**Kick-off memo: electric fatigue test actuator, 20 kN**

Test laboratories without a hydraulic supply are asking for an electric fatigue actuator on a tilting pedestal. It pushes and pulls a specimen for weeks, often unattended. We make each one to order for a single customer, 30 a year, so tooling has little to pay it back. It is a premium product: accuracy and life come before price, but waste still counts.

What it must do:
- Load with a ±20 kN sine and hold 14 kN; stroke ±100 mm, speed up to 500 mm/s. Full force is not needed at full speed.
- Last 10 million cycles of ±20 kN at ±10 mm.
- Carry a 5 kg fixture and 300 N of side force at the specimen.
- Measure force at the specimen, and position on the moving part.
- Tilt by hand at least 12° either way on a flat bed, with the rod fully out, and stay where it is set.
- Survive an overrun at full speed. With the power off, the rod must not creep.

What it must fit:
- A test bed with four M20 threads, 310 mm apart along the loading line and 360 mm across it. The loading line is 250 mm above the bed.
- Grips with an M24 × 2 male thread.
- Three-phase 200 V and a 7.5 kW drive. The driver and controller have their own cabinets; force and position signals reach the controller in one cable.
- At most 1,550 mm long with the rod out and 550 mm wide, cables apart, and 250 kg, the limit of the customers' hoists.

It works indoors at 5 to 40 °C, in some dust. Regreasing must be possible on the bed.

We have a general machine shop with turning, milling and plate cutting. Outside suppliers cover castings, forgings, welding, sheet metal, grinding, heat treatment, gears, mouldings, printing, coatings and circuit boards.

---

Positions along the actuator count from the tilt pivot; the rod points forwards.

**1. What reversing 20 kN asks of the drive**

A 20 kN sine with about 300 N of drag is at most 14.5 kN rms. That sets the motor's heating; the crest sets its peak torque. The motor sits near its rating for weeks, so it needs forced cooling. Every joint in the thrust path must be preloaded, because the force reverses each cycle.

**2. Motor in line with a ball screw**

A motor beside the frame, driving by belt, would be shorter. But it would hang 35 kg to one side of the tilting body, and the belt would stretch at every reversal. In line, the length still fits.

The screw's lead follows from the 7.5 kW servo, rated 48 N·m at 1,500 rpm with 119 N·m peak:
- 20 mm lead: 2π × 0.9 × 48 / 0.020 = 13.6 kN continuous, too little.
- 10 mm lead: 500 mm/s needs 3,000 rpm, the motor's limit.
- 16 mm lead: 16.9 kN continuous and 42 kN peak; 500 mm/s needs 1,875 rpm. This is chosen.

The sine then takes 41 N·m rms and 57 N·m at its crest. Holding 14 kN takes 40 N·m.

**3. Screw and bearings for 10 million cycles**

At ±10 mm the screw makes 2.5 turns a cycle. The 40 mm screw has Ca 86 kN: (86/20)³ = 80 million turns, or 32 million cycles at a constant 20 kN. Four 60° bearings, 40 × 90 × 20, stand two each way. A pair carries about 96 kN, which gives 44 million cycles. Together that is about 20 million.

The retainer's six M8 take only 16 N·m, because its flange stands over a 1.2 mm gap. They still give about 10 kN each: 60 kN against the 42 kN peak. The locknut, at 200 N·m, clamps the inner rings with about 25 kN, which is above the 20 kN load but not above the peak. That would take about 340 N·m; whether the nut and the bearings allow it has to be worked out.

**4. Pivot beside the thrust bearings**

A pivot at the motor flange would leave the 142 kg body hanging about 255 mm in front of it, some 355 N·m to lift by hand. Near the bearings, the motor end is heavier by only about 45 N·m, or about 94 N·m with a 10 kg brake half a metre back, and the thrust path is short: bearing block, two yoke plates, two cheeks, pins, uprights, base.

- The yoke plates are 24 mm C45. Each carries 10 kN over 231 mm between cheek centres. At the middle bolt hole about 29,000 mm³ of section modulus is left, so the stress is 20 MPa.
- Six M12 at about 60 kN and 0.12 friction hold 43 kN, just over the peak. Four 8 mm dowels back them up.
- The side plates and bed stand 0.5 mm back from the yoke, so it is clamped to the block alone. They carry weight, torque, side force and a rare outward overrun, and can be aluminium.

**5. Tilt that locks without slack**

Each upright is one piece of S355, slit into its 70 mm bore and pinched by an M20. A separate cap would need two screws and a matched bore. At 200 N·m the screw gives about 50 kN. Friction on both sides of the pin is 2 × 0.12 × 50 kN × 35 mm = 420 N·m per upright, less what bends the slit shut. The thrust line crosses the pivot, so it puts no torque on the clamps. Side force gives 300 N × 0.794 m = 238 N·m, plus the imbalance. The thrust, 10 kN at each upright, uses up most of the same friction, 12 kN, and leaves only 2 kN × 35 mm = 70 N·m there, too little unless the bore's front and back walls take part of the thrust. Whether the M20 needs more than 200 N·m has to be worked out with the slit's stiffness.

Stops on the uprights end the tilt at 14°. With the rod at full stroke, the load cell then clears the bed by 7 mm.

The machine is lifted, with its clamps tight, by an M12 eye on each upright. An M8 eye carries only 140 kg; an M12 carries 340 kg straight up, so either one alone holds the 214 kg, or the full 250 kg. The imbalance puts the centre of mass 45 / (9.81 × 214) = 21 mm behind the pivot, and the rod group's 19 kg, drawn in by 100 mm, moves it 9 mm further, to 30 mm: the eyes stand at 32 mm. A 10 kg brake half a metre back would put it at 43 mm, and the rod, run out, would bring it to 34 mm. The cheeks leave no room for rings turned across, so the slings hang straight down from a crossbar, 316 mm apart.

**6. Keeping the rod from turning**

A grooved rod would guide itself, but a wiper cannot seal its grooves. The rod is therefore plain, 60 mm, hardened and polished, and a carrier behind it runs on two size 20 rails 120 mm apart. The peak 119 N·m puts about 1 kN on each rail. The far rail and blocks bear on shoulders; the near ones follow.

A self-lubricating bush in the front plate takes side force. At full reach, 300 N becomes about 1.05 kN there, or 0.7 MPa on 60 × 25 mm.

The load cell's M24 × 2 stud joint, at 270 N·m, and the rod end's M36 × 2, at 400 N·m, are each preloaded to about 56 kN, above the drive's peak.

**7. Overrun and power loss**

Switches trip at ±102 mm and the driver brakes. Two hollow bumpers at each end meet the carrier at ±110 mm, and steel posts inside them at ±126 mm. The moving energy at full speed is about 250 J; two bumpers take 260 J.

There is no holding brake. At 14° the rod group and fixture, 24 kg, pull with 57 N against about 300 N of drag. A loaded specimen, though, drives the screw back until little more than the drag is left. The motor must therefore get a spring-applied brake that holds more than 20 kN × 16 mm / 2π = 51 N·m, and the driver must hold the load until it has closed. The brake's inertia adds to the 250 J, so stronger bumpers have to be chosen with it: longer, not thicker, as a squeezed one already fills the gap between the nut's flange and the side plate.

**8. Cables, cooling and signals**

- Three conduits serve the motor power, the encoder and the fan. A sheet shroud leads the fan's air over the motor's top and bottom.
- A magnetostrictive sensor reads the carrier. Its lead and the switches' leads pass through the bearing block to a terminal block, then to a socket on the rear cover.
- A clip on the front plate holds the load cell lead, with a slack loop for the stroke. An eye bolt there would invite a hook.
- A junction box beside the pedestal joins these signals into one trunk cable. The live side of each 7-pole pair has socket contacts, so the plugs cannot be crossed.

**9. Making 30 a year**

Nothing needs a mould or a casting pattern.
- Base: plasma-cut S235 plate, drilled in a jig.
- Uprights: plasma-cut blanks, milled, bored, then slit.
- Yoke, bearing block, carrier, front and motor plates: milled C45.
- Side plates, bed and bulkhead: 6061 plate, routed or milled.
- Rod, pins, sleeve, retainer, guide housing, stop posts and pillars: turned; the rod and sleeve are also hardened and ground.
- Covers and shroud: laser-cut DC01, folded except for the flat bottom cover.
- Bought: motor, fan, screw, bearings, rails, coupling, bumpers, guide bush, wiper, seals, load cell, sensors, connectors, lead clip and lifting eyes.

**10. Assembly and service**

1. Build the screw, bearings, retainer, locknut and coupling into the block.
2. Bolt the far rail to the bed and set the near one on loosely; fit the carrier, and run it along while the near rail is tightened.
3. Join the block to the bed; fit the tip bush and rod.
4. Add the far side plate, motor plate, bulkhead, near side plate, front plate and guide.
5. Mount the motor and tighten its coupling hub through the side port.
6. Fit yoke, cheeks, covers and lead clip. Screw the lifting eyes into the uprights, slide these on and bolt them to the base.
7. Fit the load cell, fan, plugs and junction box.

The nut is greased through a plugged hole in the front cover with the rod 25 mm in. The rail blocks are reached through side windows with that cover off.

**11. Check against the brief**

| Target | Verdict |
|---|---|
| ±20 kN sine, 14 kN held | Met on torque: 41 and 40 N·m of 48. Screw and rotor inertia take more as frequency rises; to be tested |
| ±100 mm, 500 mm/s | Met: bumpers at ±110 mm, 1,875 of 3,000 rpm; rated force lasts to 400 mm/s |
| 10 million cycles | Screw and bearings about 20 million by calculation; the whole thrust path to be tested |
| 5 kg fixture, 300 N side force | Bush at 0.7 MPa from the side force alone; wear with the weights added to be tested |
| Force and position measured | Met: load cell at the specimen; sensor on the carrier reads 225 mm, for 220 mm of travel |
| 12° of tilt, held | 14° met with a bare load cell; at 12° a fixture that reaches 100 mm further can be about 130 mm across. Clamps under thrust and torque together to be worked out, then tested |
| Overrun | Not shown: 260 J against 250 J is a thin margin, and the brake still adds to the 250 J. Stronger bumpers must be chosen, then tested |
| No creep | Free rod: 57 N against about 300 N, drag to be tested. Missed with a loaded specimen, which pushes the rod back |
| Bed, 250 mm line, M24 × 2 | Met: M20 holes 310 × 360 mm apart, axis at 250 mm, M24 × 2 thread in the load cell |
| 200 V, 7.5 kW, one signal cable | Met: 200 V, 7.5 kW servo; one trunk cable |
| 1,550 × 550 mm | Met: 1,358 mm to the encoder gland, which leaves 192 mm for the brake; about 460 mm wide |
| 250 kg | Met: 142 + 72 = 214 kg, estimated, which leaves 36 kg for the brake and the crossbar |
| Indoors, 5 to 40 °C, dust | Covers and wiper fitted; motor temperature to be tested |
| Regreasing on the bed | Met for the screw's nut and the rail blocks; missed for the thrust bearings, which have no grease port. The bearing block must get one within reach on the bed; how grease gets to all four bearings has to be worked out |
| Price | Not costed |

Weak spots that stay open:
- The drive can push 42 kN through a 20 kN load cell, so the driver's force limit has to protect it. Its setting has to be worked out from the cell's permitted overload.
- With 20 kN pulling along, braking takes about 11 mm and runs 3 mm into the bumpers; the stronger ones must be sized for this too.
- The lifting eyes need a crossbar: slings that lean together would bend them sideways. The buyer must be asked whether he has one, or it must come with the machine.
- The junction box stands loose on the bed, and needs a bracket or a clamp.

The brake, stronger bumpers and grease port are not in the model that follows, and they hold up its release. So do two tests: the lifting eyes with a test load, and the brake by cutting the power on a loaded specimen.

design.py (build123d, millimetres) builds the pieces and their assembly, and ends with product, the parts list, where each made piece names the folder of its shop programs. Its other words: bodies: what moves as one, the first standing still; joins: how the copies of a body hold; joints: a tree, each at 0 in the pose drawn; holds_by: the pair that keeps a setting, or hand, or load; stops: copies that meet at the end of a range; couples: gears, screws, belts and cables; cables: drawn only; order: each copy with the way it comes from, and how far; show: about six seconds of the product at work; stands: false if it is held, hung or bolted down; mounted: what a wall, door or bench holds; beside: lies by the product; part_of: the larger machine; yearly: how many are made in a year; spec: the ratings, loads, sizes and flows of such a product; drives: what moves each axis; tools: tool points with their payload; unit: two parts of one bought reducer or screw. Part 1 of 4:

FILE: design.py
"""Trunnion-mounted electric servo fatigue actuator: 20 kN, +-100 mm, at mid-stroke.

A 7.5 kW servo turns a ball screw. Its nut pushes a carrier on two rails, and the carrier pushes the rod and the load cell.
The thrust returns through the bearing block, the yoke and the trunnion pins to the pedestal.
Sizes along the actuator (..._X) count from the pivot; the rod points to -x.
"""
from math import cos, radians, sin, tan
from typing import NamedTuple

from build123d import *


FRONT, REAR, NEAR, FAR, DOWN, UP = (-1, 0, 0), (1, 0, 0), (0, -1, 0), (0, 1, 0), (0, 0, -1), (0, 0, 1)
BOTH = (-1, 1)

# Fits: the clearance comes off the shaft
PILOT_FIT, RUNNING_FIT, PRESS_FIT, LEAD_IN = 0.02, 0.04, 0.02, 1
SETTING_FIT = 0.5  # for parts that are centred on what runs in them, and then screwed tight

# Metric screws: pitch, clearance hole, counterbore and its depth, head, head height, key
METRIC = {3: (0.5, 3.4, 6.5, 3.4, 5.5, 3, 2.5), 4: (0.7, 4.5, 8, 4.4, 7, 4, 3), 5: (0.8, 5.5, 10, 5.5, 8.5, 5, 4),
          6: (1, 6.6, 11, 6.5, 10, 6, 5), 8: (1.25, 9, 15, 8.5, 13, 8, 6), 10: (1.5, 11, 18, 11, 16, 10, 8),
          12: (1.75, 13.5, 20, 13, 18, 12, 10), 16: (2, 17.5, 26, 17, 24, 16, 14), 20: (2.5, 22, 33, 21, 30, 20, 17)}
WASHERS = {12: (13, 24, 2.5), 16: (17, 30, 3), 20: (21, 37, 3)}
SPRING_WASHERS = {16: (16.2, 27.4, 3.5), 20: (20.2, 33.6, 4)}
DOWEL_D, DOWEL_L = 8, 24
SLOT_PLAY = 2  # of two dowels, the second stands in a slot that points at the first

# Pedestal
AXIS_Z = 250
BASE_L, BASE_W, BASE_T, BASE_CORNER = 360, 430, 30, 20
ANCHOR_X, ANCHOR_Y = 155, 180
UPRIGHT_W, UPRIGHT_T, UPRIGHT_H, UPRIGHT_CORNER = 175, 45, 285, 12
FOOT_L, FOOT_H, FOOT_R, FOOT_BOLT_X = 270, 35, 10, 120
FOOT_DOWEL_X = 60
PIVOT_H = AXIS_Z - BASE_T
SLIT_W, PINCH_X = 4, -64
LIFT_X = 32  # over the centre of mass once the rod is drawn in
SLIT_SAW_D, SLIT_SAW_X, SLIT_SAW_Y = 125, -21, 36  # where the saw stops: it runs out just past the bore
TRUNNION_D, TRUNNION_L, TRUNNION_SCREW_Z = 70, 47, 20
TRUNNION_FIT = 0.08  # H7/e8: free to turn while the slit is slack
COLLAR_D, COLLAR_T, SPIGOT_L, END_FLOAT = 84, 5, 12, 0.5
SPIGOT_PRESS, PIN_DOWEL_D, PIN_DOWEL_X = 0.04, 12, -23  # the press fit takes the thrust and the dowel the clamps' torque
STOP_SCREW_X, STOP_SCREW_Z = 18, 75
TILT, TILT_STOP_W, TILT_STOP_T, TILT_STOP_EDGE = 14, 80, 20, 16  # load cell and fan shroud stay off a flat bed

# Frame
FRAME_W, FRAME_H = 200, 180
FRONT_X, FRONT_T = -478, 20
MOTOR_X = 290
SIDE_T, BED_T, MOTOR_PLATE_T = 15, 20, 25
RELIEF = 0.5  # the yoke bears on the bearing block alone: side plates and bed stand back from it
BULKHEAD_X, BULKHEAD_T, ARCH_W, ARCH_FOOT, ARCH_TOP = -60, 15, 84, 12, 62
NOTCH_W, NOTCH_H, NOTCH_R = 22, 38, 10  # cable ways in the bulkhead
BLOCK_X, BLOCK_L, BED_LAP = 8, 102, 25  # the block's rebate sits on the end of the bed
WAY_D, WAY_Y, WAY_Z = 16, 24, 74  # cable way in the bearing block
WINDOW_XS, WINDOW_L, WINDOW_ZS, WINDOW_R = (-350, -170), 150, (-60, 35), 15  # at mid-stroke a runner block's nipple stands in each window
INNER_W, SIDE_X, MOTOR_PLATE_X = FRAME_W - 2 * SIDE_T, FRONT_X + FRONT_T, MOTOR_X - MOTOR_PLATE_T
SIDE_H = FRAME_H - 2 * RELIEF
BED_L, BED_Z, BED_TOP = BLOCK_X + BED_LAP - RELIEF - SIDE_X, (BED_T - SIDE_H) / 2, BED_T - SIDE_H / 2
LEAD_CLIP_X, LEAD_CLIP_Z = 14, -44

# Yoke
YOKE_X, YOKE_L, YOKE_T, CHEEK_T = -46, 110, 24, 30
YOKE_MID, YOKE_W, YOKE_H = YOKE_X + YOKE_L / 2, FRAME_W + 2 * RELIEF, FRAME_H + 2 * YOKE_T
YOKE_BOLT_X, YOKE_BOLT_PITCH, CHEEK_SCREW_PITCH = 50, 48, 25
YOKE_DOWEL_Y = 68
CHEEK_Y = YOKE_W / 2 + CHEEK_T
UPRIGHT_Y = CHEEK_Y + COLLAR_T + UPRIGHT_T / 2

# Rod and load cell
STROKE, OVERTRAVEL = 100, 10
TRAVEL = STROKE + OVERTRAVEL
CELL_X, CELL_D, CELL_T, CELL_HUB_L, CELL_PCD = -694, 105, 34, 22, 88
CELL_RING_T, CELL_THREAD_L, CELL_FLATS = 22, 20, 55
CELL_BOX_AT, CELL_BOX_L, CELL_BOX_W, CELL_BOX_TOP, CELL_PLUG_Z = 12, 20, 70, 73, 60
ROD_D, ROD_END_L, SPANNER_HOLE_AT = 60, 35, 11
ROD_END_X = CELL_X + CELL_T + CELL_HUB_L
ROD_X = ROD_END_X + ROD_END_L
ROD_L, ROD_BORE, ROD_FLANGE_D, ROD_FLANGE_T, ROD_PILOT_L = 298, 44, 94, 12, 5
PLUG_PILOT_D, PLUG_PILOT_L, PLUG_THREAD, PLUG_L = 38, 5, 36, 40  # M36 x 2
STUD_D, STUD_L, STUD_OUT, FINE_PITCH, RELIEF_W = 24, 56, 26, 2, 5  # M24 x 2, the load cell's thread
GUIDE_D, GUIDE_L, GUIDE_FLANGE_D, GUIDE_FLANGE_T, GUIDE_PCD = 80, 34, 110, 14, 95
BUSH_D, BUSH_L, BUSH_PLAY, WIPER_D, WIPER_T = 70, 25, 0.15, 70, 7

# Carrier and rails: size 20 profile rails, tapped from below
CARRIER_X = ROD_X + ROD_L - ROD_PILOT_L
CARRIER_L, CARRIER_W, CARRIER_H, WING_W, WING_T = 140, 76, 96, 164, 40
CARRIER_MID = CARRIER_X + CARRIER_L / 2
RAIL_Y, RAIL_W, RAIL_H, RAIL_L, RAIL_PITCH, RAIL_SEAT = 60, 20, 17.5, 420, 60, 2.5
RAIL_X, RAIL_Z = CARRIER_MID - RAIL_L / 2, BED_TOP - RAIL_SEAT
RAIL_SEAT_W = RAIL_W + SETTING_FIT
RAIL_SEAT_YS = (-RAIL_Y, RAIL_Y - SETTING_FIT / 2)  # the far rail lies against its seat's outer shoulder; the near one is free to follow it
RUNNER_L, RUNNER_W, RUNNER_H, RUNNER_GAP, RUNNER_HOLES, RUNNER_PITCH, RUNNER_NIPPLE_Z = 77.5, 44, 30, 4.6, (36, 32), 80, 24
WING_Z = RAIL_Z + RUNNER_H

# End stops: two hollow bumpers at each end, which swell to 50 and take 130 J each before the carrier meets the steel posts inside them
BUMPER_D, BUMPER_NOSE, BUMPER_BORE, BUMPER_FLOOR, BUMPER_GIVE, BUMPER_Y, BUMPER_Z = 40, 32, 22, 4, 16, 60, -18
BUMPER_L = CARRIER_X - TRAVEL - SIDE_X
BUMPER_HOLE, POST_D, POST_NECK, POST_L = 15.5, 20, 16, BUMPER_L - BUMPER_GIVE
PILLAR_L = BLOCK_X - (CARRIER_X + CARRIER_L + TRAVEL) - BUMPER_L

# Ball screw 40 x 16 with a nut to DIN 69051-5
SCREW_D, LEAD, SCREW_TIP_X, SCREW_END_X = 40, 16, -435, 171
NUT_X = CARRIER_X + CARRIER_L
NUT_D, NUT_L, NUT_FLANGE_D, NUT_FLANGE_T, NUT_FLATS, NUT_PCD = 63, 114, 93, 14, 70, 78
CARRIER_BORE = NUT_D + SETTING_FIT
TIP_D, TIP_FIT, TIP_L, TIP_BUSH_L, CIRCLIP_D, CIRCLIP_T = 25, 0.1, 21, 16, 23.9, 1.2

# Thrust bearings 40 x 90 x 20 and shaft seals 52 x 72 x 8
JOURNAL_D, BEARING_D, BEARING_T, BEARINGS, INNER_RING_D, OUTER_RING_BORE = 40, 90, 20, 4, 60, 74
SEAL_BORE, SEAL_D, SEAL_T, SHOULDER_D, SHOULDER_T = 52, 72, 8, 68, 14
BEARING_X = BLOCK_X + SHOULDER_T
RETAINER_X = BEARING_X + BEARINGS * BEARING_T
RETAINER_GAP = 1.2  # under the flange, so that the screws load the outer rings even if each is 0.25 under its width
RETAINER_D, RETAINER_T, RETAINER_PCD, RETAINER_SPIGOT = 124, 12, 108, BLOCK_X + BLOCK_L - RETAINER_X + RETAINER_GAP
RETAINER_LIP, RETAINER_MOUTH = 5, 76
SLEEVE_L, LOCKNUT_D, LOCKNUT_T, LOCKNUT_PITCH = 14, 58, 20, 1.5
LOCKNUT_X = RETAINER_X + SLEEVE_L

# Double disc coupling: the motor's shaft reaches through its hub into the middle ring
SEAT_D, HUB_L, COUPLING_D, COUPLING_BORE, DISC_GAP, MIDDLE_L = 35, 32, 104, 54, 8, 22
COUPLING_X, COUPLING_L = SCREW_END_X - HUB_L, 2 * (HUB_L + DISC_GAP) + MIDDLE_L
SCREW_KEY, MOTOR_KEY = (10, 8, 28, 5), (12, 8, 90, 5)  # DIN 6885: width, height, length, depth in the shaft

# Motor: 180 flange
MOTOR_FLANGE, MOTOR_FLANGE_T, MOTOR_W, MOTOR_BODY_L, MOTOR_L, ENCODER_D = 180, 18, 176, 176, 225, 96
BELL_L, BELL_CORNER = 22, 52
MOTOR_PILOT_D, MOTOR_PILOT_L, MOTOR_PCD, SHAFT_D, SHAFT_L = 114.3, 3.2, 200, 42, 113
POWER_AT, POWER_BOX, POWER_FACE_Y, ENCODER_AT, ENCODER_FACE_Y = 121, 68, 128, 207, 72
SHROUD_X, SHROUD_L, SHROUD_H, SHROUD_Y, SHROUD_REACH = MOTOR_X + 2, 206, 200, 120, 52
FAN_X, FAN_W, FAN_T, FAN_BORE, FAN_PITCH = SHROUD_X + SHROUD_L / 2, 120, 38, 114, 105
FAN_BOX_END, FAN_TAIL, FAN_GLAND_W, FAN_GLAND_L = 72, 16, 23, 26
STANDOFF_PITCH, STANDOFF_L = (132, 60), SHROUD_Y - MOTOR_W / 2

# Elbow plugs: socket thread, coupling nut's diameter and length, tube, reach to the tail's axis, tail
POWER_PLUG, ENCODER_PLUG, SENSOR_PLUG = (50.8, 56, 30, 38, 82, 32), (28.6, 33, 20, 24, 62, 32), (22.2, 28, 21, 19, 42, 20)
MS_PITCH = {50.8: 1.41, 28.6: 1.41, 22.2: 1.27}  # MIL-DTL-5015: 2-18 UNS, 1 1/8-18 and 7/8-20 UNEF
POWER_CONDUIT, ENCODER_CONDUIT, FAN_CONDUIT, TRUNK_D = 30, 17, 14, 17
SOCKET_W, SOCKET_T, SOCKET_PITCH, SOCKET_BORE, SOCKET_L, SOCKET_TAIL = 30, 3, 23, 19, 14, 10  # MS3102, shell 14S

# Covers
SHEET_T, BEND_R, COVER_R, COVER_PLAY, SKIRT_Z = 1.5, 1.5, 3, 0.25, -93
COVER_W, COVER_TOP = FRAME_W + 2 * (COVER_PLAY + SHEET_T), FRAME_H / 2 + SHEET_T
FRONT_COVER_END, TONGUE_X, TONGUE_W, REAR_COVER_X = YOKE_X - 0.5, YOKE_X + YOKE_L + 0.5, 192, 122
COVER_SCREW_Z, COVER_EDGE = 77, 10
LEG_HOLES = {3: 4, 5: 6.2}  # screw holes in the legs are oversize, for the bends' tolerance
PORT_X, PORT_THREAD, PORT_PITCH, PORT_SCREWS, CHAIN_Z = 225, 30, 1.5, (40, 68), 66
PORT_PLATE_L, PORT_PLATE_H, PORT_PLATE_T, PORT_PLATE_R, PORT_BORE = 54, 82, 6, 7, 34
CAP_D, CAP_T, CAP_RECESS_D, CAP_RECESS_T, CAP_NECK_L = 48, 11, 36, 1, 12
SWIVEL_D, SWIVEL_H = 6, 1  # the chain's lug turns freely on this boss of the cap
TOP_SOCKET_X, TOP_SOCKET_Y = 241, 50

# Limit switches and stroke sensor
TRIP, FLAG_L, FLAG_H, TARGET_X, TARGET_T, TARGET_R = 102, 30, 30, -248, 4, 4
SWITCH_L, SWITCH_H, SWITCH_T, SWITCH_Z = 18, 30, 10, 55
SWITCH_XS = [TARGET_X + way * (TRIP + FLAG_L / 2) for way in BOTH]
SWITCH_PLATE_L, SWITCH_PLATE_H, SWITCH_PLATE_T, SLOT_PITCH, SLOT_L = 84, 26, 4, 56, 18
SENSOR_RANGE, SENSOR_DEAD, SENSOR_W, SENSOR_T, SENSOR_Z, SENSOR_FOOT = 225, 72.5, 28, 20, 64, 4  # it reads nothing in the dead length at each end
SENSOR_L = SENSOR_RANGE + 2 * SENSOR_DEAD
SENSOR_X = TARGET_X - SENSOR_L / 2
MAGNET_T, MAGNET_SEAT, MAGNET_GAP = 14, 8, 3
MAGNET_SPACER_L = 8  # aluminium spacers keep the magnet off the steel target
CLIP_XS, CLIP_Z, CLIP_T, LEAD_Z, INNER_LEAD_D = (-285, -205), 76, 2, 84, 4
TERMINAL_X, TERMINAL_Z, TERMINAL_T, TERMINAL_FOOT, TERMINAL_PITCH = 152, 52, 16, 4, 40
LOOP_X, LOOP_CLIP_Z, LOOP_Z = 222, -81, -68  # a clip keeps the service loop of the rear cover's lead off the coupling
FLAG_Y = -INNER_W / 2 + SWITCH_PLATE_T + SWITCH_T + 2
MAGNET_Y = INNER_W / 2 - SENSOR_T - MAGNET_GAP - MAGNET_T
MAGNET_LEG_Y = MAGNET_Y - MAGNET_SPACER_L

# Junction box
BOX_X, BOX_Y, BOX_W, BOX_L, BOX_H, LID_T = 349, -141, 68, 125, 52, 3
BOX_WALL, GLAND_WALL, BOX_FLOOR, BOX_INNER_R, BOX_R = 4, 10, 5, 16, 2
BOX_SOCKET_YS, BOX_SOCKET_Z, GLAND_THREAD = (26, -14), 31, 25
ENTRY_X, ENTRY_Z, ENTRY_W, ENTRY_T, ENTRY_PITCH, ENTRY_BORE, GROMMET_D = 6, 25, 34, 2, 25, 20, 9
BOARD_W, BOARD_L, BOARD_T, BOARD_PITCH, SPACER_L = 44, 84, 1.6, (36, 76), 4
HEADERS = {"Trunk header": (0, 31, 10), "Bridge header": (4, 23, 7), "Cell header": (4, 15, 7),
           "Sensor header": (0, -28, 8), "Auxiliary header": (12, -6, 4)}  # JST PH: x, y, pins


class Holes(NamedTuple):
    """A row of like holes that open toward `out`.
    kind: clear, sunk (counterbored), tap, press or slip (reamed for a dowel), slot (for a dowel, long toward `along`), plain."""
    kind: str
    size: float
    out: tuple
    points: list
    depth: float
    through: bool = False
    along: tuple = REAR

    def seats(self, lift=0):
        """Where the screw heads bear, `lift` further out."""
        rise = lift - (METRIC[self.size][3] if self.kind == "sunk" else 0)
        return [facing(Vector(p) + Vector(self.out) * rise, self.out) for p in self.points]

    def drill(self):
        if self.kind == "tap":
            return round(self.size - METRIC[self.size][0] + 0.001, 1)
        if self.kind in ("press", "slip"):
            return self.size - 0.2
        return self.size if self.kind == "plain" else METRIC[self.size][1]

    def drill_depth(self):
        if self.through or self.kind in ("clear", "sunk", "plain"):
            return self.depth
        return self.depth + (3 * METRIC[self.size][0] if self.kind == "tap" else 0.5)

    def finished(self):
        return self.size + {"press": -PRESS_FIT, "slip": PILOT_FIT, "slot": PILOT_FIT}.get(self.kind, 0)


def facing(point, out):
    """A place with its z along `out`, and its x along the actuator where it can be."""
    return Plane(point, x_dir=(0, 1, 0) if out[0] else (1, 0, 0), z_dir=out).location


def dowel_slots(row):
    with BuildSketch(*[Plane(p, x_dir=row.along, z_dir=row.out) for p in row.points]) as sketch:
        SlotOverall(row.size + SLOT_PLAY, row.finished())
    return sketch.sketch


def cut_holes(rows):
    for row in rows.values():
        if row.kind == "slot":
            extrude(dowel_slots(row), row.depth, -Vector(row.out), mode=Mode.SUBTRACT)
            continue
        with Locations(*[facing(p, row.out) for p in row.points]):
            if row.kind == "sunk":
                CounterBoreHole(row.drill() / 2, METRIC[row.size][2] / 2, METRIC[row.size][3], row.depth)
            elif row.kind in ("clear", "plain"):
                Hole(row.drill() / 2, row.depth)
            elif row.through:
                Hole(row.finished() / 2, row.depth)
            else:
                CounterBoreHole(row.drill() / 2, row.finished() / 2, row.depth, row.drill_depth())


def outline(corners, plane=Plane.XY):
    """A sketch through corners (u, v); a third number rounds that corner, or chamfers it if negative."""
    with BuildSketch(plane) as sketch:
        Polygon(*[c[:2] for c in corners], align=None)
        for u, v, ease in [c for c in corners if len(c) > 2]:
            corner = sketch.vertices().sort_by_distance((u, v, 0))[0]
            fillet(corner, ease) if ease > 0 else chamfer(corner, -ease)
    return sketch.sketch


def rectangle(u0, u1, v0, v1, *ease):
    return [(u0, v0, *ease), (u1, v0, *ease), (u1, v1, *ease), (u0, v1, *ease)]


def centred(width, height, *ease):
    return rectangle(-width / 2, width / 2, -height / 2, height / 2, *ease)


def half_section(outside, inside=None):
    """The sketch of a round piece from its (diameter, z) steps, both lists with z rising."""
    inside = inside or [(0, outside[0][1]), (0, outside[-1][1])]
    return outline([(d / 2, *rest) for d, *rest in outside + inside[::-1]], Plane.XZ)


def tube(d, z0, z1, *ease):
    return [(d, z0, *ease), (d, z1, *ease)]


def grid(width, height):
    return [(a * width / 2, b * height / 2) for a in BOTH for b in BOTH]


def circle(pcd, angles):
    return [(pcd / 2 * cos(radians(a)), pcd / 2 * sin(radians(a))) for a in angles]


def channel(u0, u1, back, tip, thickness, radius):
    """The section of a sheet folded to a U: outside from u0 to u1, its back at v = back, its legs ending at v = tip."""
    inner = back + (thickness if tip > back else -thickness)
    return [(u0, tip), (u0, back, radius + thickness), (u1, back, radius + thickness), (u1, tip),
            (u1 - thickness, tip), (u1 - thickness, inner, radius), (u0 + thickness, inner, radius), (u0 + thickness, tip)]


def on_sides(name, kind, size, xzs, depth, half=INNER_W / 2):
    """The same holes in the near and the far face of a piece."""
    return {f"{name} {side}": Holes(kind, size, out, [(x, out[1] * half, z) for x, z in xzs], depth) for side, out in (("near", NEAR), ("far", FAR))}


def on_top_and_bottom(name, kind, size, xys, depth):
    return {f"{name} {side}": Holes(kind, size, out, [(x, y, out[2] * FRAME_H / 2) for x, y in xys], depth) for side, out in (("top", UP), ("bottom", DOWN))}


def dowel_pair(name, out, first, second, along):
    """Where a piece goes over two dowels: a hole and a slot."""
    return {name: Holes("slip", DOWEL_D, out, [first], HALF_DOWEL + 1), f"{name} slot": Holes("slot", DOWEL_D, out, [second], HALF_DOWEL + 1, along=along)}


def local(points, x0):
    return [(x - x0, *rest) for x, *rest in points]


# Hole patterns that two pieces share
SIX = range(30, 390, 60)
NUT_BOLTS = circle(NUT_PCD, [a + half for half in (0, 180) for a in (45, 75, 105, 135)])
MOTOR_BOLTS = circle(MOTOR_PCD, range(45, 405, 90))
BUMPERS = [(way * BUMPER_Y, BUMPER_Z) for way in BOTH]
END_SCREWS = [(way * (FRAME_W - SIDE_T) / 2, z) for way in BOTH for z in (-60, 0, 60)]
END_DOWELS = [(way * (FRAME_W - SIDE_T) / 2, 20) for way in BOTH]
BED_END_SCREWS = [(y, BED_Z) for y in (-35, 0, 35)]
RAIL_HOLE_XS = [RAIL_X + RAIL_L / 2 + k * RAIL_PITCH for k in range(-3, 4)]
BED_SCREWS = [(x + RAIL_PITCH / 2, BED_Z) for x in RAIL_HOLE_XS[::2]]
BED_DOWEL = (RAIL_HOLE_XS[1] + RAIL_PITCH / 2, BED_Z)
LAP_SCREWS = [(BLOCK_X + BED_LAP / 2, y) for y in (-35, 0, 35)]
BULKHEAD_MID, MOTOR_PLATE_MID = BULKHEAD_X + BULKHEAD_T / 2, MOTOR_PLATE_X + MOTOR_PLATE_T / 2
BULKHEAD_SCREWS = [(BULKHEAD_MID, z) for z in (22, 42)]
BLOCK_SCREWS = [(x, way * 44) for x in (30, 101) for way in BOTH]
BLOCK_DOWELS = [(96, -8), (20, -8)]  # the second is on the far side only
MOTOR_PLATE_SCREWS = [(MOTOR_PLATE_MID, z) for z in (-57, 0, 57)]
MOTOR_PLATE_DOWELS = [(MOTOR_PLATE_MID, way * 28) for way in BOTH]  # on the far side
YOKE_BOLTS = [(YOKE_BOLT_X, k * YOKE_BOLT_PITCH) for k in (-1, 0, 1)]
YOKE_DOWELS = [(YOKE_BOLT_X, way * YOKE_DOWEL_Y) for way in BOTH]
CHEEK_SCREW_XS = [YOKE_MID + k * CHEEK_SCREW_PITCH for k in (-1.5, -0.5, 0.5, 1.5)]
FRONT_COVER_SIDE = [(x, way * COVER_SCREW_Z) for x in (SIDE_X + COVER_EDGE, YOKE_X - COVER_EDGE) for way in BOTH]
FRONT_COVER_TOP = [(BULKHEAD_MID - 1, way * 22) for way in BOTH]
REAR_COVER_SIDE = [(REAR_COVER_X + COVER_EDGE, k * COVER_SCREW_Z) for k in (-1, 0, 1)] + [(MOTOR_X - COVER_EDGE, way * z) for way in BOTH for z in (43, COVER_SCREW_Z)]
BLOCK_COVER_SCREWS = [(75, way * 58) for way in BOTH]
PLATE_COVER_SCREWS = [(MOTOR_X - COVER_EDGE, way * 76) for way in BOTH]
PORT_SCREW_XZS = [(PORT_X + x, z) for x, z in grid(*PORT_SCREWS)]
TOP_SOCKET_SCREWS = [(TOP_SOCKET_X + x, TOP_SOCKET_Y + y) for x, y in grid(SOCKET_PITCH, SOCKET_PITCH)]
SWITCH_PLATE_SCREWS = [(x + way * SLOT_PITCH / 2, SWITCH_Z) for x in SWITCH_XS for way in BOTH]
SWITCH_SCREWS = [(way * 5, -7) for way in BOTH]
SENSOR_SCREWS = [(SENSOR_X + SENSOR_L / 2 + x, SENSOR_Z + z) for x, z in grid(220, 38)]
TARGET_SCREW_YS = (-20, 20)
MAGNET_SCREWS = [(way * 8, SENSOR_Z - CARRIER_H / 2) for way in BOTH]
LID_SCREWS = grid(BOX_W - 11, BOX_L - 11)
ENTRY_SCREWS = grid(ENTRY_PITCH, ENTRY_PITCH)
HALF_DOWEL = DOWEL_L / 2


# ---------------------------------------------------------------- pedestal

BASE_OUTLINE = centred(BASE_L, BASE_W, -BASE_CORNER)
BASE_HOLES = {
    "anchor bolts": Holes("clear", 20, UP, [(x, y, BASE_T) for x, y in grid(2 * ANCHOR_X, 2 * ANCHOR_Y)], BASE_T),
    "foot bolts": Holes("tap", 16, UP, [(x, y, BASE_T) for x, y in grid(2 * FOOT_BOLT_X, 2 * UPRIGHT_Y)], BASE_T, True),
    "foot dowels": Holes("press", DOWEL_D, UP, [(x, y, BASE_T) for x, y in grid(2 * FOOT_DOWEL_X, 2 * UPRIGHT_Y)], HALF_DOWEL)}


def make_base_plate():
    with BuildPart() as plate:
        extrude(outline(BASE_OUTLINE), BASE_T, UP)
        cut_holes(BASE_HOLES)
    return plate.part


UPRIGHT_OUTLINE = [(-FOOT_L / 2, 0), (FOOT_L / 2, 0), (FOOT_L / 2, FOOT_H, -2), (UPRIGHT_W / 2, FOOT_H, FOOT_R), (UPRIGHT_W / 2, UPRIGHT_H, -UPRIGHT_CORNER),
                   (-UPRIGHT_W / 2, UPRIGHT_H, -2), (-UPRIGHT_W / 2, FOOT_H, FOOT_R), (-FOOT_L / 2, FOOT_H, -2)]
UPRIGHT_HOLES = {
    "pinch bolt": Holes("clear", 20, UP, [(PINCH_X, 0, UPRIGHT_H)], UPRIGHT_H - PIVOT_H),
    "pinch thread": Holes("tap", 20, UP, [(PINCH_X, 0, PIVOT_H - SLIT_W / 2)], 42),
    "lifting eye": Holes("tap", 12, UP, [(LIFT_X, 0, UPRIGHT_H)], 22),
    "foot bolts": Holes("clear", 16, DOWN, [(way * FOOT_BOLT_X, 0, 0) for way in BOTH], FOOT_H),
    **dowel_pair("foot dowel", DOWN, *[(way * FOOT_DOWEL_X, 0, 0) for way in BOTH], REAR),
    "tilt stop": Holes("tap", 12, FAR, [(way * STOP_SCREW_X, UPRIGHT_T / 2, STOP_SCREW_Z) for way in BOTH], UPRIGHT_T, True),
    **on_sides("angle scale", "tap", 4, [(49, PIVOT_H + way * 31) for way in BOTH] + [(0, STOP_SCREW_Z + way * 15) for way in BOTH], 8, UPRIGHT_T / 2)}


def make_upright():
    """One piece, slit from the front through the bore: the pinch bolt closes it on the trunnion pin."""
    with BuildPart() as upright:
        extrude(outline(UPRIGHT_OUTLINE, Plane.XZ), UPRIGHT_T / 2, both=True)
        revolve(bore_section([(TRUNNION_D, -UPRIGHT_T / 2), (TRUNNION_D, UPRIGHT_T / 2)], Plane((0, 0, PIVOT_H), (0, 1, 0), UP)),
                Axis((0, 0, PIVOT_H), FAR), mode=Mode.SUBTRACT)
        with BuildSketch(Plane.XY.offset(PIVOT_H)):
            with Locations(*[(SLIT_SAW_X, way * SLIT_SAW_Y) for way in BOTH]):
                Circle(SLIT_SAW_D / 2)
                Rectangle(UPRIGHT_W, SLIT_SAW_D, align=(Align.MAX, Align.CENTER))
        extrude(amount=SLIT_W / 2, both=True, mode=Mode.SUBTRACT)
        cut_holes(UPRIGHT_HOLES)
    return upright.part


STOP_RIDGE, STOP_HOLE_Z = -YOKE_H / 2 / cos(radians(TILT)), STOP_SCREW_Z - PIVOT_H
STOP_EAVES = STOP_RIDGE - TILT_STOP_W / 2 * tan(radians(TILT))
TILT_STOP_OUTLINE = [(-TILT_STOP_W / 2, STOP_HOLE_Z - TILT_STOP_EDGE, 3), (TILT_STOP_W / 2, STOP_HOLE_Z - TILT_STOP_EDGE, 3),
                     (TILT_STOP_W / 2, STOP_EAVES, 3), (0, STOP_RIDGE, 10), (-TILT_STOP_W / 2, STOP_EAVES, 3)]
TILT_STOP_HOLES = {"screws": Holes("clear", 12, FAR, [(way * STOP_SCREW_X, TILT_STOP_T, STOP_HOLE_Z) for way in BOTH], TILT_STOP_T)}


def make_tilt_stop():  # on the upright's inner face, about the pivot: the cheek's lower edge lands flat on one slope or the other
    with BuildPart() as stop:
        extrude(outline(TILT_STOP_OUTLINE, Plane.XZ), TILT_STOP_T, FAR)
        cut_holes(TILT_STOP_HOLES)
    return stop.part


def bore_section(steps, plane=Plane.XY):
    """The half section of a stepped bore along the plane's x, with a lead-in at both mouths."""
    (d0, x0), (d1, x1) = steps[0], steps[-1]
    wall = [(x0, d0 / 2 + LEAD_IN), (x0 + LEAD_IN, d0 / 2), *[(x, d / 2) for d, x in steps[1:-1]], (x1 - LEAD_IN, d1 / 2), (x1, d1 / 2 + LEAD_IN)]
    return outline([(x0, 0), *wall, (x1, 0)], plane)


PIN_END = COLLAR_T + TRUNNION_L
PIN_OUTSIDE = [(TRUNNION_D + SPIGOT_PRESS, -SPIGOT_L, -LEAD_IN), (TRUNNION_D + SPIGOT_PRESS, 0), *tube(COLLAR_D, 0, COLLAR_T - END_FLOAT, -0.5),
               (TRUNNION_D - TRUNNION_FIT, COLLAR_T - END_FLOAT), (TRUNNION_D - TRUNNION_FIT, PIN_END, -LEAD_IN)]
PIN_HOLES = {
    "screws": Holes("sunk", 10, UP, [(0, way * TRUNNION_SCREW_Z, PIN_END) for way in BOTH], PIN_END + SPIGOT_L),
    "dowel": Holes("press", PIN_DOWEL_D, DOWN, [(PIN_DOWEL_X, 0, -SPIGOT_L)], HALF_DOWEL),
    "pointer": Holes("tap", 4, UP, [(0, 0, PIN_END), (21, 0, PIN_END)], 8)}


def make_trunnion_pin():
    with BuildPart() as pin:
        revolve(half_section(PIN_OUTSIDE))
        cut_holes(PIN_HOLES)
    return pin.part


# ---------------------------------------------------------------- yoke

SOCKET_DEPTH = SPIGOT_L + 0.3
CHEEK_OUTLINE = rectangle(YOKE_X, YOKE_X + YOKE_L, -YOKE_H / 2, YOKE_H / 2)
CHEEK_HOLES = {
    "screws": Holes("sunk", 8, NEAR, [(x, -CHEEK_T, way * (YOKE_H - YOKE_T) / 2) for way in BOTH for x in CHEEK_SCREW_XS], CHEEK_T),
    "pin screws": Holes("tap", 10, FAR, [(0, 0, way * TRUNNION_SCREW_Z) for way in BOTH], CHEEK_T - SOCKET_DEPTH, True),
    "pin dowel": Holes("slot", PIN_DOWEL_D, NEAR, [(PIN_DOWEL_X, SOCKET_DEPTH - CHEEK_T, 0)], HALF_DOWEL + 0.5),
    **dowel_pair("dowel", FAR, *[(YOKE_MID, 0, way * (YOKE_H - YOKE_T) / 2) for way in BOTH], UP)}


def make_cheek():
    with BuildPart() as cheek:
        extrude(outline(CHEEK_OUTLINE, Plane.XZ), CHEEK_T, NEAR)
        with Locations(facing((0, -CHEEK_T, 0), NEAR)):
            Hole(TRUNNION_D / 2, SOCKET_DEPTH)
        chamfer(cheek.edges().filter_by(GeomType.CIRCLE).sort_by(Axis.Y)[0], LEAD_IN)
        cut_holes(CHEEK_HOLES)
    return cheek.part


YOKE_OUTLINE = rectangle(YOKE_X, YOKE_X + YOKE_L, -YOKE_W / 2, YOKE_W / 2)
YOKE_HOLES = {
    "block bolts": Holes("sunk", 12, UP, [(x, y, YOKE_T) for x, y in YOKE_BOLTS], YOKE_T),
    "level mount": Holes("tap", 4, UP, [(YOKE_MID + x, y, YOKE_T) for x, y in circle(34, range(0, 360, 90))], 8),
    **dowel_pair("block dowel", DOWN, *[(x, y, 0) for x, y in YOKE_DOWELS], FAR),
    **on_sides("cheek screws", "tap", 8, [(x, YOKE_T / 2) for x in CHEEK_SCREW_XS], 16, YOKE_W / 2),
    **on_sides("cheek dowel", "press", DOWEL_D, [(YOKE_MID, YOKE_T / 2)], HALF_DOWEL, YOKE_W / 2)}


def make_yoke_plate():
    with BuildPart() as plate:
        extrude(outline(YOKE_OUTLINE), YOKE_T, UP)
        cut_holes(YOKE_HOLES)
    return plate.part


# ---------------------------------------------------------------- frame

CROSS_OUTLINE = centred(INNER_W, FRAME_H)
BLOCK_BORE = [(SEAL_D, 0), (SEAL_D, SEAL_T), (SHOULDER_D, SEAL_T), (SHOULDER_D, SHOULDER_T), (BEARING_D, SHOULDER_T), (BEARING_D, BLOCK_L)]
BLOCK_HOLES = {
    "retainer screws": Holes("tap", 8, REAR, [(BLOCK_L, y, z) for y, z in circle(RETAINER_PCD, SIX)], 19),
    "cable way": Holes("plain", WAY_D, REAR, [(BLOCK_L, WAY_Y, WAY_Z)], BLOCK_L, True),
    **on_sides("side screws", "tap", 8, local(BLOCK_SCREWS, BLOCK_X), 21),
    "side dowel near": Holes("press", DOWEL_D, NEAR, [(x, -INNER_W / 2, z) for x, z in local(BLOCK_DOWELS[:1], BLOCK_X)], HALF_DOWEL),
    "side dowels far": Holes("press", DOWEL_D, FAR, [(x, INNER_W / 2, z) for x, z in local(BLOCK_DOWELS, BLOCK_X)], HALF_DOWEL),
    "bed screws": Holes("tap", 8, DOWN, [(x, y, BED_TOP) for x, y in local(LAP_SCREWS, BLOCK_X)], 16),
    "bumpers": Holes("tap", 6, FRONT, [(0, y, z) for y, z in BUMPERS], 12),
    **on_top_and_bottom("yoke bolts", "tap", 12, local(YOKE_BOLTS, BLOCK_X), 22),
    **on_top_and_bottom("yoke dowels", "press", DOWEL_D, local(YOKE_DOWELS, BLOCK_X), HALF_DOWEL),
    **on_top_and_bottom("cover screws", "tap", 5, local(BLOCK_COVER_SCREWS, BLOCK_X), 11)}


def make_bearing_block():
    with BuildPart() as block:
        extrude(outline(CROSS_OUTLINE, Plane.YZ), BLOCK_L, REAR)
        extrude(outline(rectangle(0, BED_LAP, -FRAME_H / 2, BED_TOP), Plane.XZ), INNER_W / 2, both=True, mode=Mode.SUBTRACT)
        revolve(bore_section(BLOCK_BORE), Axis.X, mode=Mode.SUBTRACT)
        cut_holes(BLOCK_HOLES)
    return block.part


MOTOR_PLATE_HOLES = {
    "motor bolts": Holes("tap", 12, REAR, [(MOTOR_PLATE_T, y, z) for y, z in MOTOR_BOLTS], MOTOR_PLATE_T, True),
    **on_sides("side screws", "tap", 8, local(MOTOR_PLATE_SCREWS, MOTOR_PLATE_X), 21),
    "side dowels": Holes("press", DOWEL_D, FAR, [(x, INNER_W / 2, z) for x, z in local(MOTOR_PLATE_DOWELS, MOTOR_PLATE_X)], HALF_DOWEL),
    **on_top_and_bottom("cover screws", "tap", 5, local(PLATE_COVER_SCREWS, MOTOR_PLATE_X), 8)}


def make_motor_plate():
    with BuildPart() as plate:
        extrude(outline(CROSS_OUTLINE, Plane.YZ), MOTOR_PLATE_T, REAR)
        revolve(bore_section(tube(MOTOR_PILOT_D, 0, MOTOR_PLATE_T)), Axis.X, mode=Mode.SUBTRACT)
        cut_holes(MOTOR_PLATE_HOLES)
    return plate.part


FRONT_OUTLINE = centred(FRAME_W, FRAME_H, -1)
FRONT_HOLES = {
    "side screws": Holes("sunk", 6, FRONT, [(0, y, z) for y, z in END_SCREWS], FRONT_T),
    "bed screws": Holes("sunk", 8, FRONT, [(0, y, z) for y, z in BED_END_SCREWS], FRONT_T),
    "guide screws": Holes("tap", 6, FRONT, [(0, y, z) for y, z in circle(GUIDE_PCD, SIX)], FRONT_T, True),
    "bumpers": Holes("tap", 6, REAR, [(FRONT_T, y, z) for y, z in BUMPERS], FRONT_T, True),
    **dowel_pair("dowel", REAR, *[(FRONT_T, y, z) for y, z in END_DOWELS[::-1]], FAR),
    "lead clip": Holes("tap", 5, NEAR, [(LEAD_CLIP_X, -FRAME_W / 2, LEAD_CLIP_Z)], 8)}


def make_front_plate():
    with BuildPart() as plate:
        extrude(outline(FRONT_OUTLINE, Plane.YZ), FRONT_T, REAR)
        revolve(bore_section(tube(GUIDE_D, 0, FRONT_T)), Axis.X, mode=Mode.SUBTRACT)
        cut_holes(FRONT_HOLES)
    return plate.part


BULKHEAD_HALF = [(ARCH_W / 2, ARCH_TOP, NOTCH_R), (ARCH_W / 2, ARCH_FOOT), (INNER_W / 2, ARCH_FOOT),
                 (INNER_W / 2, FRAME_H / 2 - NOTCH_H), (INNER_W / 2 - NOTCH_W, FRAME_H / 2 - NOTCH_H, NOTCH_R), (INNER_W / 2 - NOTCH_W, FRAME_H / 2)]
BULKHEAD_OUTLINE = BULKHEAD_HALF + [(-y, *rest) for y, *rest in BULKHEAD_HALF[::-1]]
BULKHEAD_HOLES = {
    "cover screws": Holes("tap", 5, UP, [(x, y, FRAME_H / 2) for x, y in local(FRONT_COVER_TOP, BULKHEAD_X)], 11),
    **on_sides("side screws", "tap", 6, local(BULKHEAD_SCREWS, BULKHEAD_X), 14)}


def make_bulkhead():  # an arch over the carrier that ties the side plates and carries the front cover; it takes no thrust
    with BuildPart() as plate:
        extrude(outline(BULKHEAD_OUTLINE, Plane.YZ), BULKHEAD_T, REAR)
        cut_holes(BULKHEAD_HOLES)
    return plate.part


BED_OUTLINE = rectangle(0, BED_L, -INNER_W / 2, INNER_W / 2)
BED_HOLES = {
    "rail screws": Holes("sunk", 6, DOWN, [(x - SIDE_X, way * RAIL_Y, -SIDE_H / 2) for way in BOTH for x in RAIL_HOLE_XS], BED_T - RAIL_SEAT),
    "block screws": Holes("sunk", 8, DOWN, [(x, y, -SIDE_H / 2) for x, y in local(LAP_SCREWS, SIDE_X)], BED_T),
    "end screws": Holes("tap", 8, FRONT, [(0, y, z) for y, z in BED_END_SCREWS], 21),
    **on_sides("side screws", "tap", 8, local(BED_SCREWS, SIDE_X), 21),
    **on_sides("side dowel", "press", DOWEL_D, local([BED_DOWEL], SIDE_X), HALF_DOWEL)}


def make_rail_bed():
    with BuildPart() as bed:
        extrude(outline(BED_OUTLINE, Plane.XY.offset(BED_TOP)), BED_T, DOWN)
        with BuildSketch(Plane.XY.offset(RAIL_Z)):
            with Locations(*[(BED_L / 2, y) for y in RAIL_SEAT_YS]):
                Rectangle(BED_L, RAIL_SEAT_W)
        extrude(amount=RAIL_SEAT, mode=Mode.SUBTRACT)
        cut_holes(BED_HOLES)
    return bed.part


def side_holes(out):
    """The holes of the side plate whose outer face looks toward `out`; its inner face is y = 0.
    The far plate is the frame's datum: it places the bearing block, the bed and the motor plate. The near plate is only placed by them."""
    def row(kind, size, xzs, along=REAR):
        return Holes(kind, size, out, [(x, out[1] * SIDE_T, z) for x, z in xzs], SIDE_T, True, along)

    def end(kind, size, yzs, depth):
        return Holes(kind, size, FRONT, [(SIDE_X, out[1] * SIDE_T / 2, z) for y, z in yzs if y * out[1] > 0], depth)

    rows = {"frame screws": row("sunk", 8, BED_SCREWS + BLOCK_SCREWS + MOTOR_PLATE_SCREWS),
            "bulkhead screws": row("sunk", 6, BULKHEAD_SCREWS),
            "cover screws": row("tap", 5, FRONT_COVER_SIDE + REAR_COVER_SIDE),
            "end screws": end("tap", 6, END_SCREWS, 19),
            "end dowel": end("press", DOWEL_D, END_DOWELS, HALF_DOWEL)}
    if out == FAR:
        return rows | {"dowels": row("slip", DOWEL_D, [BLOCK_DOWELS[0], BED_DOWEL, MOTOR_PLATE_DOWELS[0]]),
                       "block dowel slot": row("slot", DOWEL_D, BLOCK_DOWELS[1:]), "motor plate dowel slot": row("slot", DOWEL_D, MOTOR_PLATE_DOWELS[1:], UP),
                       "stroke sensor": row("tap", 4, SENSOR_SCREWS), "terminal block": row("tap", 3, [(TERMINAL_X, TERMINAL_Z + way * TERMINAL_PITCH / 2) for way in BOTH]),
                       "loop clip": row("tap", 3, [(LOOP_X, LOOP_CLIP_Z)])}
    return rows | {"dowel": row("slip", DOWEL_D, BLOCK_DOWELS[:1]), "bed dowel slot": row("slot", DOWEL_D, [BED_DOWEL]),
                   "switch plates": row("tap", 5, SWITCH_PLATE_SCREWS), "chain": row("tap", 5, [(PORT_X, CHAIN_Z)]), "port screws": row("tap", 3, PORT_SCREW_XZS),
                   "cable clips": row("tap", 3, [(x, CLIP_Z) for x in CLIP_XS])}


SIDE_OUTLINE = rectangle(SIDE_X, MOTOR_X, -SIDE_H / 2, SIDE_H / 2)
WINDOWS = [rectangle(x - WINDOW_L / 2, x + WINDOW_L / 2, *WINDOW_ZS, WINDOW_R) for x in WINDOW_XS]
PORT_POCKET = rectangle(PORT_X - PORT_PLATE_L / 2, PORT_X + PORT_PLATE_L / 2, -PORT_PLATE_H / 2, PORT_PLATE_H / 2, PORT_PLATE_R)
SIDE_CHAMFER = 2  # clears the covers' bends


def side_plate(out):
    with BuildPart() as plate:
        extrude(outline(SIDE_OUTLINE, Plane.XZ), SIDE_T, out)
        chamfer(plate.edges().filter_by(Axis.X).group_by(Axis.Y)[0 if out == NEAR else -1], SIDE_CHAMFER)
        for window in WINDOWS:
            extrude(outline(window, Plane.XZ), SIDE_T, out, mode=Mode.SUBTRACT)
        if out == NEAR:
            extrude(outline(PORT_POCKET, Plane.XZ.offset(SIDE_T)), PORT_PLATE_T, FAR, mode=Mode.SUBTRACT)
            with Locations(facing((PORT_X, -SIDE_T, 0), NEAR)):
                Hole(PORT_BORE / 2, SIDE_T)
        cut_holes(side_holes(out))
    return plate.part


def make_near_side_plate():
    return side_plate(NEAR)


def make_far_side_plate():
    return side_plate(FAR)


# ---------------------------------------------------------------- rod and carrier; round pieces have their z along the actuator

ROD_SHOULDER, ROD_FILLET = ROD_L - ROD_PILOT_L - ROD_FLANGE_T, 2
ROD_OUTSIDE = [(ROD_D - RUNNING_FIT, 0, -LEAD_IN), (ROD_D - RUNNING_FIT, ROD_SHOULDER, ROD_FILLET), *tube(ROD_FLANGE_D, ROD_SHOULDER, ROD_L - ROD_PILOT_L, -0.5),
               (CARRIER_BORE - PILOT_FIT, ROD_L - ROD_PILOT_L, 0.6), (CARRIER_BORE - PILOT_FIT, ROD_L, -LEAD_IN)]
ROD_THREAD_FROM, ROD_THREAD_TO = PLUG_PILOT_L + 1, PLUG_L + 2
ROD_INSIDE = [(PLUG_PILOT_D, 0, -0.5), (PLUG_PILOT_D, ROD_THREAD_FROM), *tube(PLUG_THREAD, ROD_THREAD_FROM, ROD_THREAD_TO), (ROD_BORE, ROD_THREAD_TO), (ROD_BORE, ROD_L, -1.5)]
ROD_HOLES = {"screws": Holes("clear", 8, UP, [(x, y, ROD_L - ROD_PILOT_L) for x, y in NUT_BOLTS], ROD_FLANGE_T)}


def make_rod():
    """The flange has flats like the nut's, which pass between the bumpers."""
    with BuildPart() as rod:
        revolve(half_section(ROD_OUTSIDE, ROD_INSIDE))
        extrude(outline(centred(NUT_FLATS, 2 * ROD_FLANGE_D)), ROD_L, UP, mode=Mode.INTERSECT)
        cut_holes(ROD_HOLES)
    return rod.part


PLUG_NECK = ROD_END_L + PLUG_PILOT_L
ROD_END_OUTSIDE = [*tube(ROD_D - 0.5, 0, ROD_END_L, -0.5), *tube(PLUG_PILOT_D - PILOT_FIT, ROD_END_L, PLUG_NECK),
                   *tube(PLUG_THREAD - 3, PLUG_NECK, PLUG_NECK + RELIEF_W), (PLUG_THREAD, PLUG_NECK + RELIEF_W), (PLUG_THREAD, ROD_END_L + PLUG_L, -1.5)]
STUD_DEPTH, STUD_DRILL_DEPTH = STUD_L - STUD_OUT + 2, STUD_L - STUD_OUT + 8
ROD_END_HOLES = {f"spanner {side}": Holes("plain", 8, (way, 0, 0), [(way * (ROD_D - 0.5) / 2, 0, SPANNER_HOLE_AT)], 8) for side, way in (("near", -1), ("far", 1))}


def make_rod_end():
    with BuildPart() as plug:
        revolve(half_section(ROD_END_OUTSIDE))
        with Locations(facing((0, 0, 0), DOWN)):
            CounterBoreHole((STUD_D - FINE_PITCH) / 2, STUD_D / 2, STUD_DEPTH, STUD_DRILL_DEPTH)
        cut_holes(ROD_END_HOLES)
    return plug.part


STUD_OUTSIDE = tube(STUD_D, 0, STUD_L, -1.5)


def make_stud():
    with BuildPart() as stud:
        revolve(half_section(STUD_OUTSIDE))
    return stud.part


GUIDE_OUTSIDE = [*tube(GUIDE_FLANGE_D, 0, GUIDE_FLANGE_T, -0.5), (GUIDE_D - SETTING_FIT, GUIDE_FLANGE_T), (GUIDE_D - SETTING_FIT, GUIDE_L, -LEAD_IN)]
GUIDE_INSIDE = [(WIPER_D, 0, -0.5), (WIPER_D, WIPER_T), *tube(ROD_D + 2, WIPER_T, GUIDE_L - BUSH_L), (BUSH_D, GUIDE_L - BUSH_L), (BUSH_D, GUIDE_L, -0.5)]
GUIDE_HOLES = {"screws": Holes("sunk", 6, DOWN, [(x, y, 0) for x, y in circle(GUIDE_PCD, SIX)], GUIDE_FLANGE_T)}


def make_guide_housing():  # centred on the rod
    with BuildPart() as housing:
        revolve(half_section(GUIDE_OUTSIDE, GUIDE_INSIDE))
        cut_holes(GUIDE_HOLES)
    return housing.part


FLANK_YS = (SETTING_FIT - CARRIER_W / 2, CARRIER_W / 2)  # the far runner blocks bear on their flank; the near ones have room
CARRIER_OUTLINE = [corner for way, flank in zip(BOTH, FLANK_YS)
                   for corner in [(flank, -CARRIER_H / 2), (flank, WING_Z), (way * WING_W / 2, WING_Z), (way * WING_W / 2, WING_Z + WING_T),
                                  (way * CARRIER_W / 2, WING_Z + WING_T), (way * CARRIER_W / 2, CARRIER_H / 2)][::way]]
RUNNERS = [(CARRIER_MID + x, y) for y in (-RAIL_Y, RAIL_Y) for x in (-RUNNER_PITCH / 2, RUNNER_PITCH / 2)]

CARRIER_HOLES = {
    "runner screws": Holes("sunk", 5, UP, [(x - CARRIER_X + u, y + v, WING_Z + WING_T) for x, y in RUNNERS for u, v in grid(*RUNNER_HOLES)], WING_T),
    "target screws": Holes("tap", 5, UP, [(TARGET_X - CARRIER_X, y, CARRIER_H / 2) for y in TARGET_SCREW_YS], 11),
    "breather": Holes("tap", 5, UP, [(18, 0, CARRIER_H / 2)], (CARRIER_H - NUT_D) / 2 + 0.5, True),
    "rod screws": Holes("tap", 8, FRONT, [(0, y, z) for y, z in NUT_BOLTS], 15),
    "nut screws": Holes("tap", 8, REAR, [(CARRIER_L, y, z) for y, z in NUT_BOLTS], 18)}


def make_carrier():  # the bore pilots the rod; the nut is centred in it by the screw
    with BuildPart() as carrier:
        extrude(outline(CARRIER_OUTLINE, Plane.YZ), CARRIER_L, REAR)
        revolve(bore_section(tube(CARRIER_BORE, 0, CARRIER_L)), Axis.X, mode=Mode.SUBTRACT)
        cut_holes(CARRIER_HOLES)
    return carrier.part


TIP_BUSH_OUTSIDE, TIP_BUSH_INSIDE = tube(ROD_BORE - SETTING_FIT, 0, TIP_BUSH_L - 0.2, -1.5), tube(TIP_D, 0, TIP_BUSH_L - 0.2, -0.5)
TIP_BUSH_HOLES = {"air ways": Holes("plain", 4, UP, [(x, y, TIP_BUSH_L - 0.2) for x, y in circle(35, range(0, 360, 120))], TIP_BUSH_L - 0.2, True)}


def make_tip_bush():  # only keeps the screw's tip from whipping, and runs dry
    with BuildPart() as bush:
        revolve(half_section(TIP_BUSH_OUTSIDE, TIP_BUSH_INSIDE))
        cut_holes(TIP_BUSH_HOLES)
    return bush.part


POST_OUTSIDE = [(POST_NECK, 0, -0.5), (POST_NECK, BUMPER_FLOOR), (POST_D, BUMPER_FLOOR), (POST_D, POST_L, -0.5)]
POST_HOLES = {"screw": Holes("sunk", 6, UP, [(0, 0, POST_L)], POST_L)}


def make_stop_post():  # holds a bumper by its floor, and takes the full thrust once the bumper has given
    with BuildPart() as post:
        revolve(half_section(POST_OUTSIDE))
        cut_holes(POST_HOLES)
    return post.part


PILLAR_OUTSIDE, PILLAR_INSIDE = tube(BUMPER_D, 0, PILLAR_L, -0.5), tube(METRIC[6][1], 0, PILLAR_L)


def make_stop_pillar():  # stands a rear bumper and its post on the bearing block
    with BuildPart() as pillar:
        revolve(half_section(PILLAR_OUTSIDE, PILLAR_INSIDE))
    return pillar.part


RETAINER_L = RETAINER_SPIGOT + RETAINER_T
RETAINER_OUTSIDE = [(BEARING_D - RUNNING_FIT, 0, -0.5), (BEARING_D - RUNNING_FIT, RETAINER_SPIGOT), *tube(RETAINER_D, RETAINER_SPIGOT, RETAINER_L, -0.5)]
RETAINER_INSIDE = [(SHOULDER_D, 0, -0.5), (SHOULDER_D, RETAINER_LIP), (SEAL_D, RETAINER_LIP), (SEAL_D, RETAINER_LIP + SEAL_T, -LEAD_IN),
                   (RETAINER_MOUTH, RETAINER_LIP + SEAL_T), (RETAINER_MOUTH, RETAINER_L, -0.5)]
RETAINER_HOLES = {"screws": Holes("clear", 8, UP, [(x, y, RETAINER_L) for x, y in circle(RETAINER_PCD, SIX)], RETAINER_T)}


def make_bearing_retainer():  # the spigot nips the outer rings
    with BuildPart() as retainer:
        revolve(half_section(RETAINER_OUTSIDE, RETAINER_INSIDE))
        cut_holes(RETAINER_HOLES)
    return retainer.part


SLEEVE_OUTSIDE, SLEEVE_INSIDE = tube(SEAL_BORE, 0, SLEEVE_L, -LEAD_IN), tube(JOURNAL_D + 0.03, 0, SLEEVE_L, -0.5)


def make_spacer_sleeve():
    with BuildPart() as sleeve:
        revolve(half_section(SLEEVE_OUTSIDE, SLEEVE_INSIDE))
    return sleeve.part


# ---------------------------------------------------------------- sheet metal

COVER_SECTION = channel(-COVER_W / 2, COVER_W / 2, COVER_TOP, SKIRT_Z, SHEET_T, COVER_R)
GREASE_X, GREASE_PLUG_D = -138, 16  # a grease gun reaches the nut's nipple here, with the rod 25 in
FRONT_COVER_HOLES = {
    **on_sides("screws", "plain", LEG_HOLES[5], FRONT_COVER_SIDE, SHEET_T, COVER_W / 2),
    "top screws": Holes("clear", 5, UP, [(x, y, COVER_TOP) for x, y in FRONT_COVER_TOP], SHEET_T),
    "grease hole": Holes("plain", GREASE_PLUG_D, UP, [(GREASE_X, 0, COVER_TOP)], SHEET_T)}


def make_front_cover():
    with BuildPart() as cover:
        extrude(outline(COVER_SECTION, Plane.YZ.offset(SIDE_X)), FRONT_COVER_END - SIDE_X, REAR)
        cut_holes(FRONT_COVER_HOLES)
    return cover.part


REAR_COVER_HOLES = {
    **on_sides("screws", "plain", LEG_HOLES[5], REAR_COVER_SIDE, SHEET_T, COVER_W / 2),
    "top screws": Holes("clear", 5, UP, [(x, y, COVER_TOP) for x, y in BLOCK_COVER_SCREWS + PLATE_COVER_SCREWS], SHEET_T),
    "chain": Holes("plain", LEG_HOLES[5], NEAR, [(PORT_X, -COVER_W / 2, CHAIN_Z)], SHEET_T),
    "port": Holes("plain", PORT_BORE, NEAR, [(PORT_X, -COVER_W / 2, 0)], SHEET_T),
    "port screws": Holes("plain", LEG_HOLES[3], NEAR, [(x, -COVER_W / 2, z) for x, z in PORT_SCREW_XZS], SHEET_T),
    "socket": Holes("plain", SOCKET_BORE, UP, [(TOP_SOCKET_X, TOP_SOCKET_Y, COVER_TOP)], SHEET_T),
    "socket screws": Holes("clear", 3, UP, [(x, y, COVER_TOP) for x, y in TOP_SOCKET_SCREWS], SHEET_T)}


def make_rear_cover():
    with BuildPart() as cover:
        extrude(outline(COVER_SECTION, Plane.YZ.offset(REAR_COVER_X)), MOTOR_X - REAR_COVER_X, REAR)
        extrude(outline(rectangle(TONGUE_X, REAR_COVER_X, -TONGUE_W / 2, TONGUE_W / 2), Plane.XY.offset(COVER_TOP)), SHEET_T, DOWN)
        cut_holes(REAR_COVER_HOLES)
    return cover.part


BOTTOM_OUTLINE = rectangle(TONGUE_X, MOTOR_X, 0.5 - FRAME_W / 2, FRAME_W / 2 - 0.5, 2)
BOTTOM_HOLES = {"screws": Holes("clear", 5, DOWN, [(x, y, -COVER_TOP) for x, y in BLOCK_COVER_SCREWS + PLATE_COVER_SCREWS], SHEET_T)}


def make_bottom_cover():
    with BuildPart() as cover:
        extrude(outline(BOTTOM_OUTLINE, Plane.XY.offset(-COVER_TOP)), SHEET_T, UP)
        cut_holes(BOTTOM_HOLES)
    return cover.part


SHROUD_SECTION = channel(-SHROUD_H / 2, SHROUD_H / 2, SHEET_T, -SHROUD_REACH, SHEET_T, BEND_R)
SHROUD_HOLES = {
    "fan": Holes("plain", FAN_BORE, UP, [(0, 0, SHEET_T)], SHEET_T),
    "fan screws": Holes("clear", 4, UP, [(x, y, SHEET_T) for x, y in grid(FAN_PITCH, FAN_PITCH)], SHEET_T),
    "stand-offs": Holes("clear", 5, UP, [(x, y, SHEET_T) for x, y in grid(*STANDOFF_PITCH)], SHEET_T)}


def make_fan_shroud():
    """Leads the fan's air over the top and the bottom of the motor."""
    with BuildPart() as shroud:
        extrude(outline(SHROUD_SECTION, Plane.YZ), SHROUD_L / 2, both=True)
        cut_holes(SHROUD_HOLES)
    return shroud.part


TARGET_HOLES = {
    "screws": Holes("clear", 5, UP, [(0, y, TARGET_T) for y in TARGET_SCREW_YS], TARGET_T),
    "magnet": Holes("tap", 4, FAR, [(x, MAGNET_LEG_Y, z) for x, z in MAGNET_SCREWS], TARGET_T, True)}


def make_target():  # one leg trips the limit switches, the other carries the stroke sensor's magnet
    with BuildPart() as target:
        extrude(outline(channel(FLAG_Y, MAGNET_LEG_Y, 0, FLAG_H, TARGET_T, TARGET_R), Plane.YZ), FLAG_L / 2, both=True)
        cut_holes(TARGET_HOLES)
    return target.part


SWITCH_PLATE_OUTLINE = centred(SWITCH_PLATE_L, SWITCH_PLATE_H, 3)
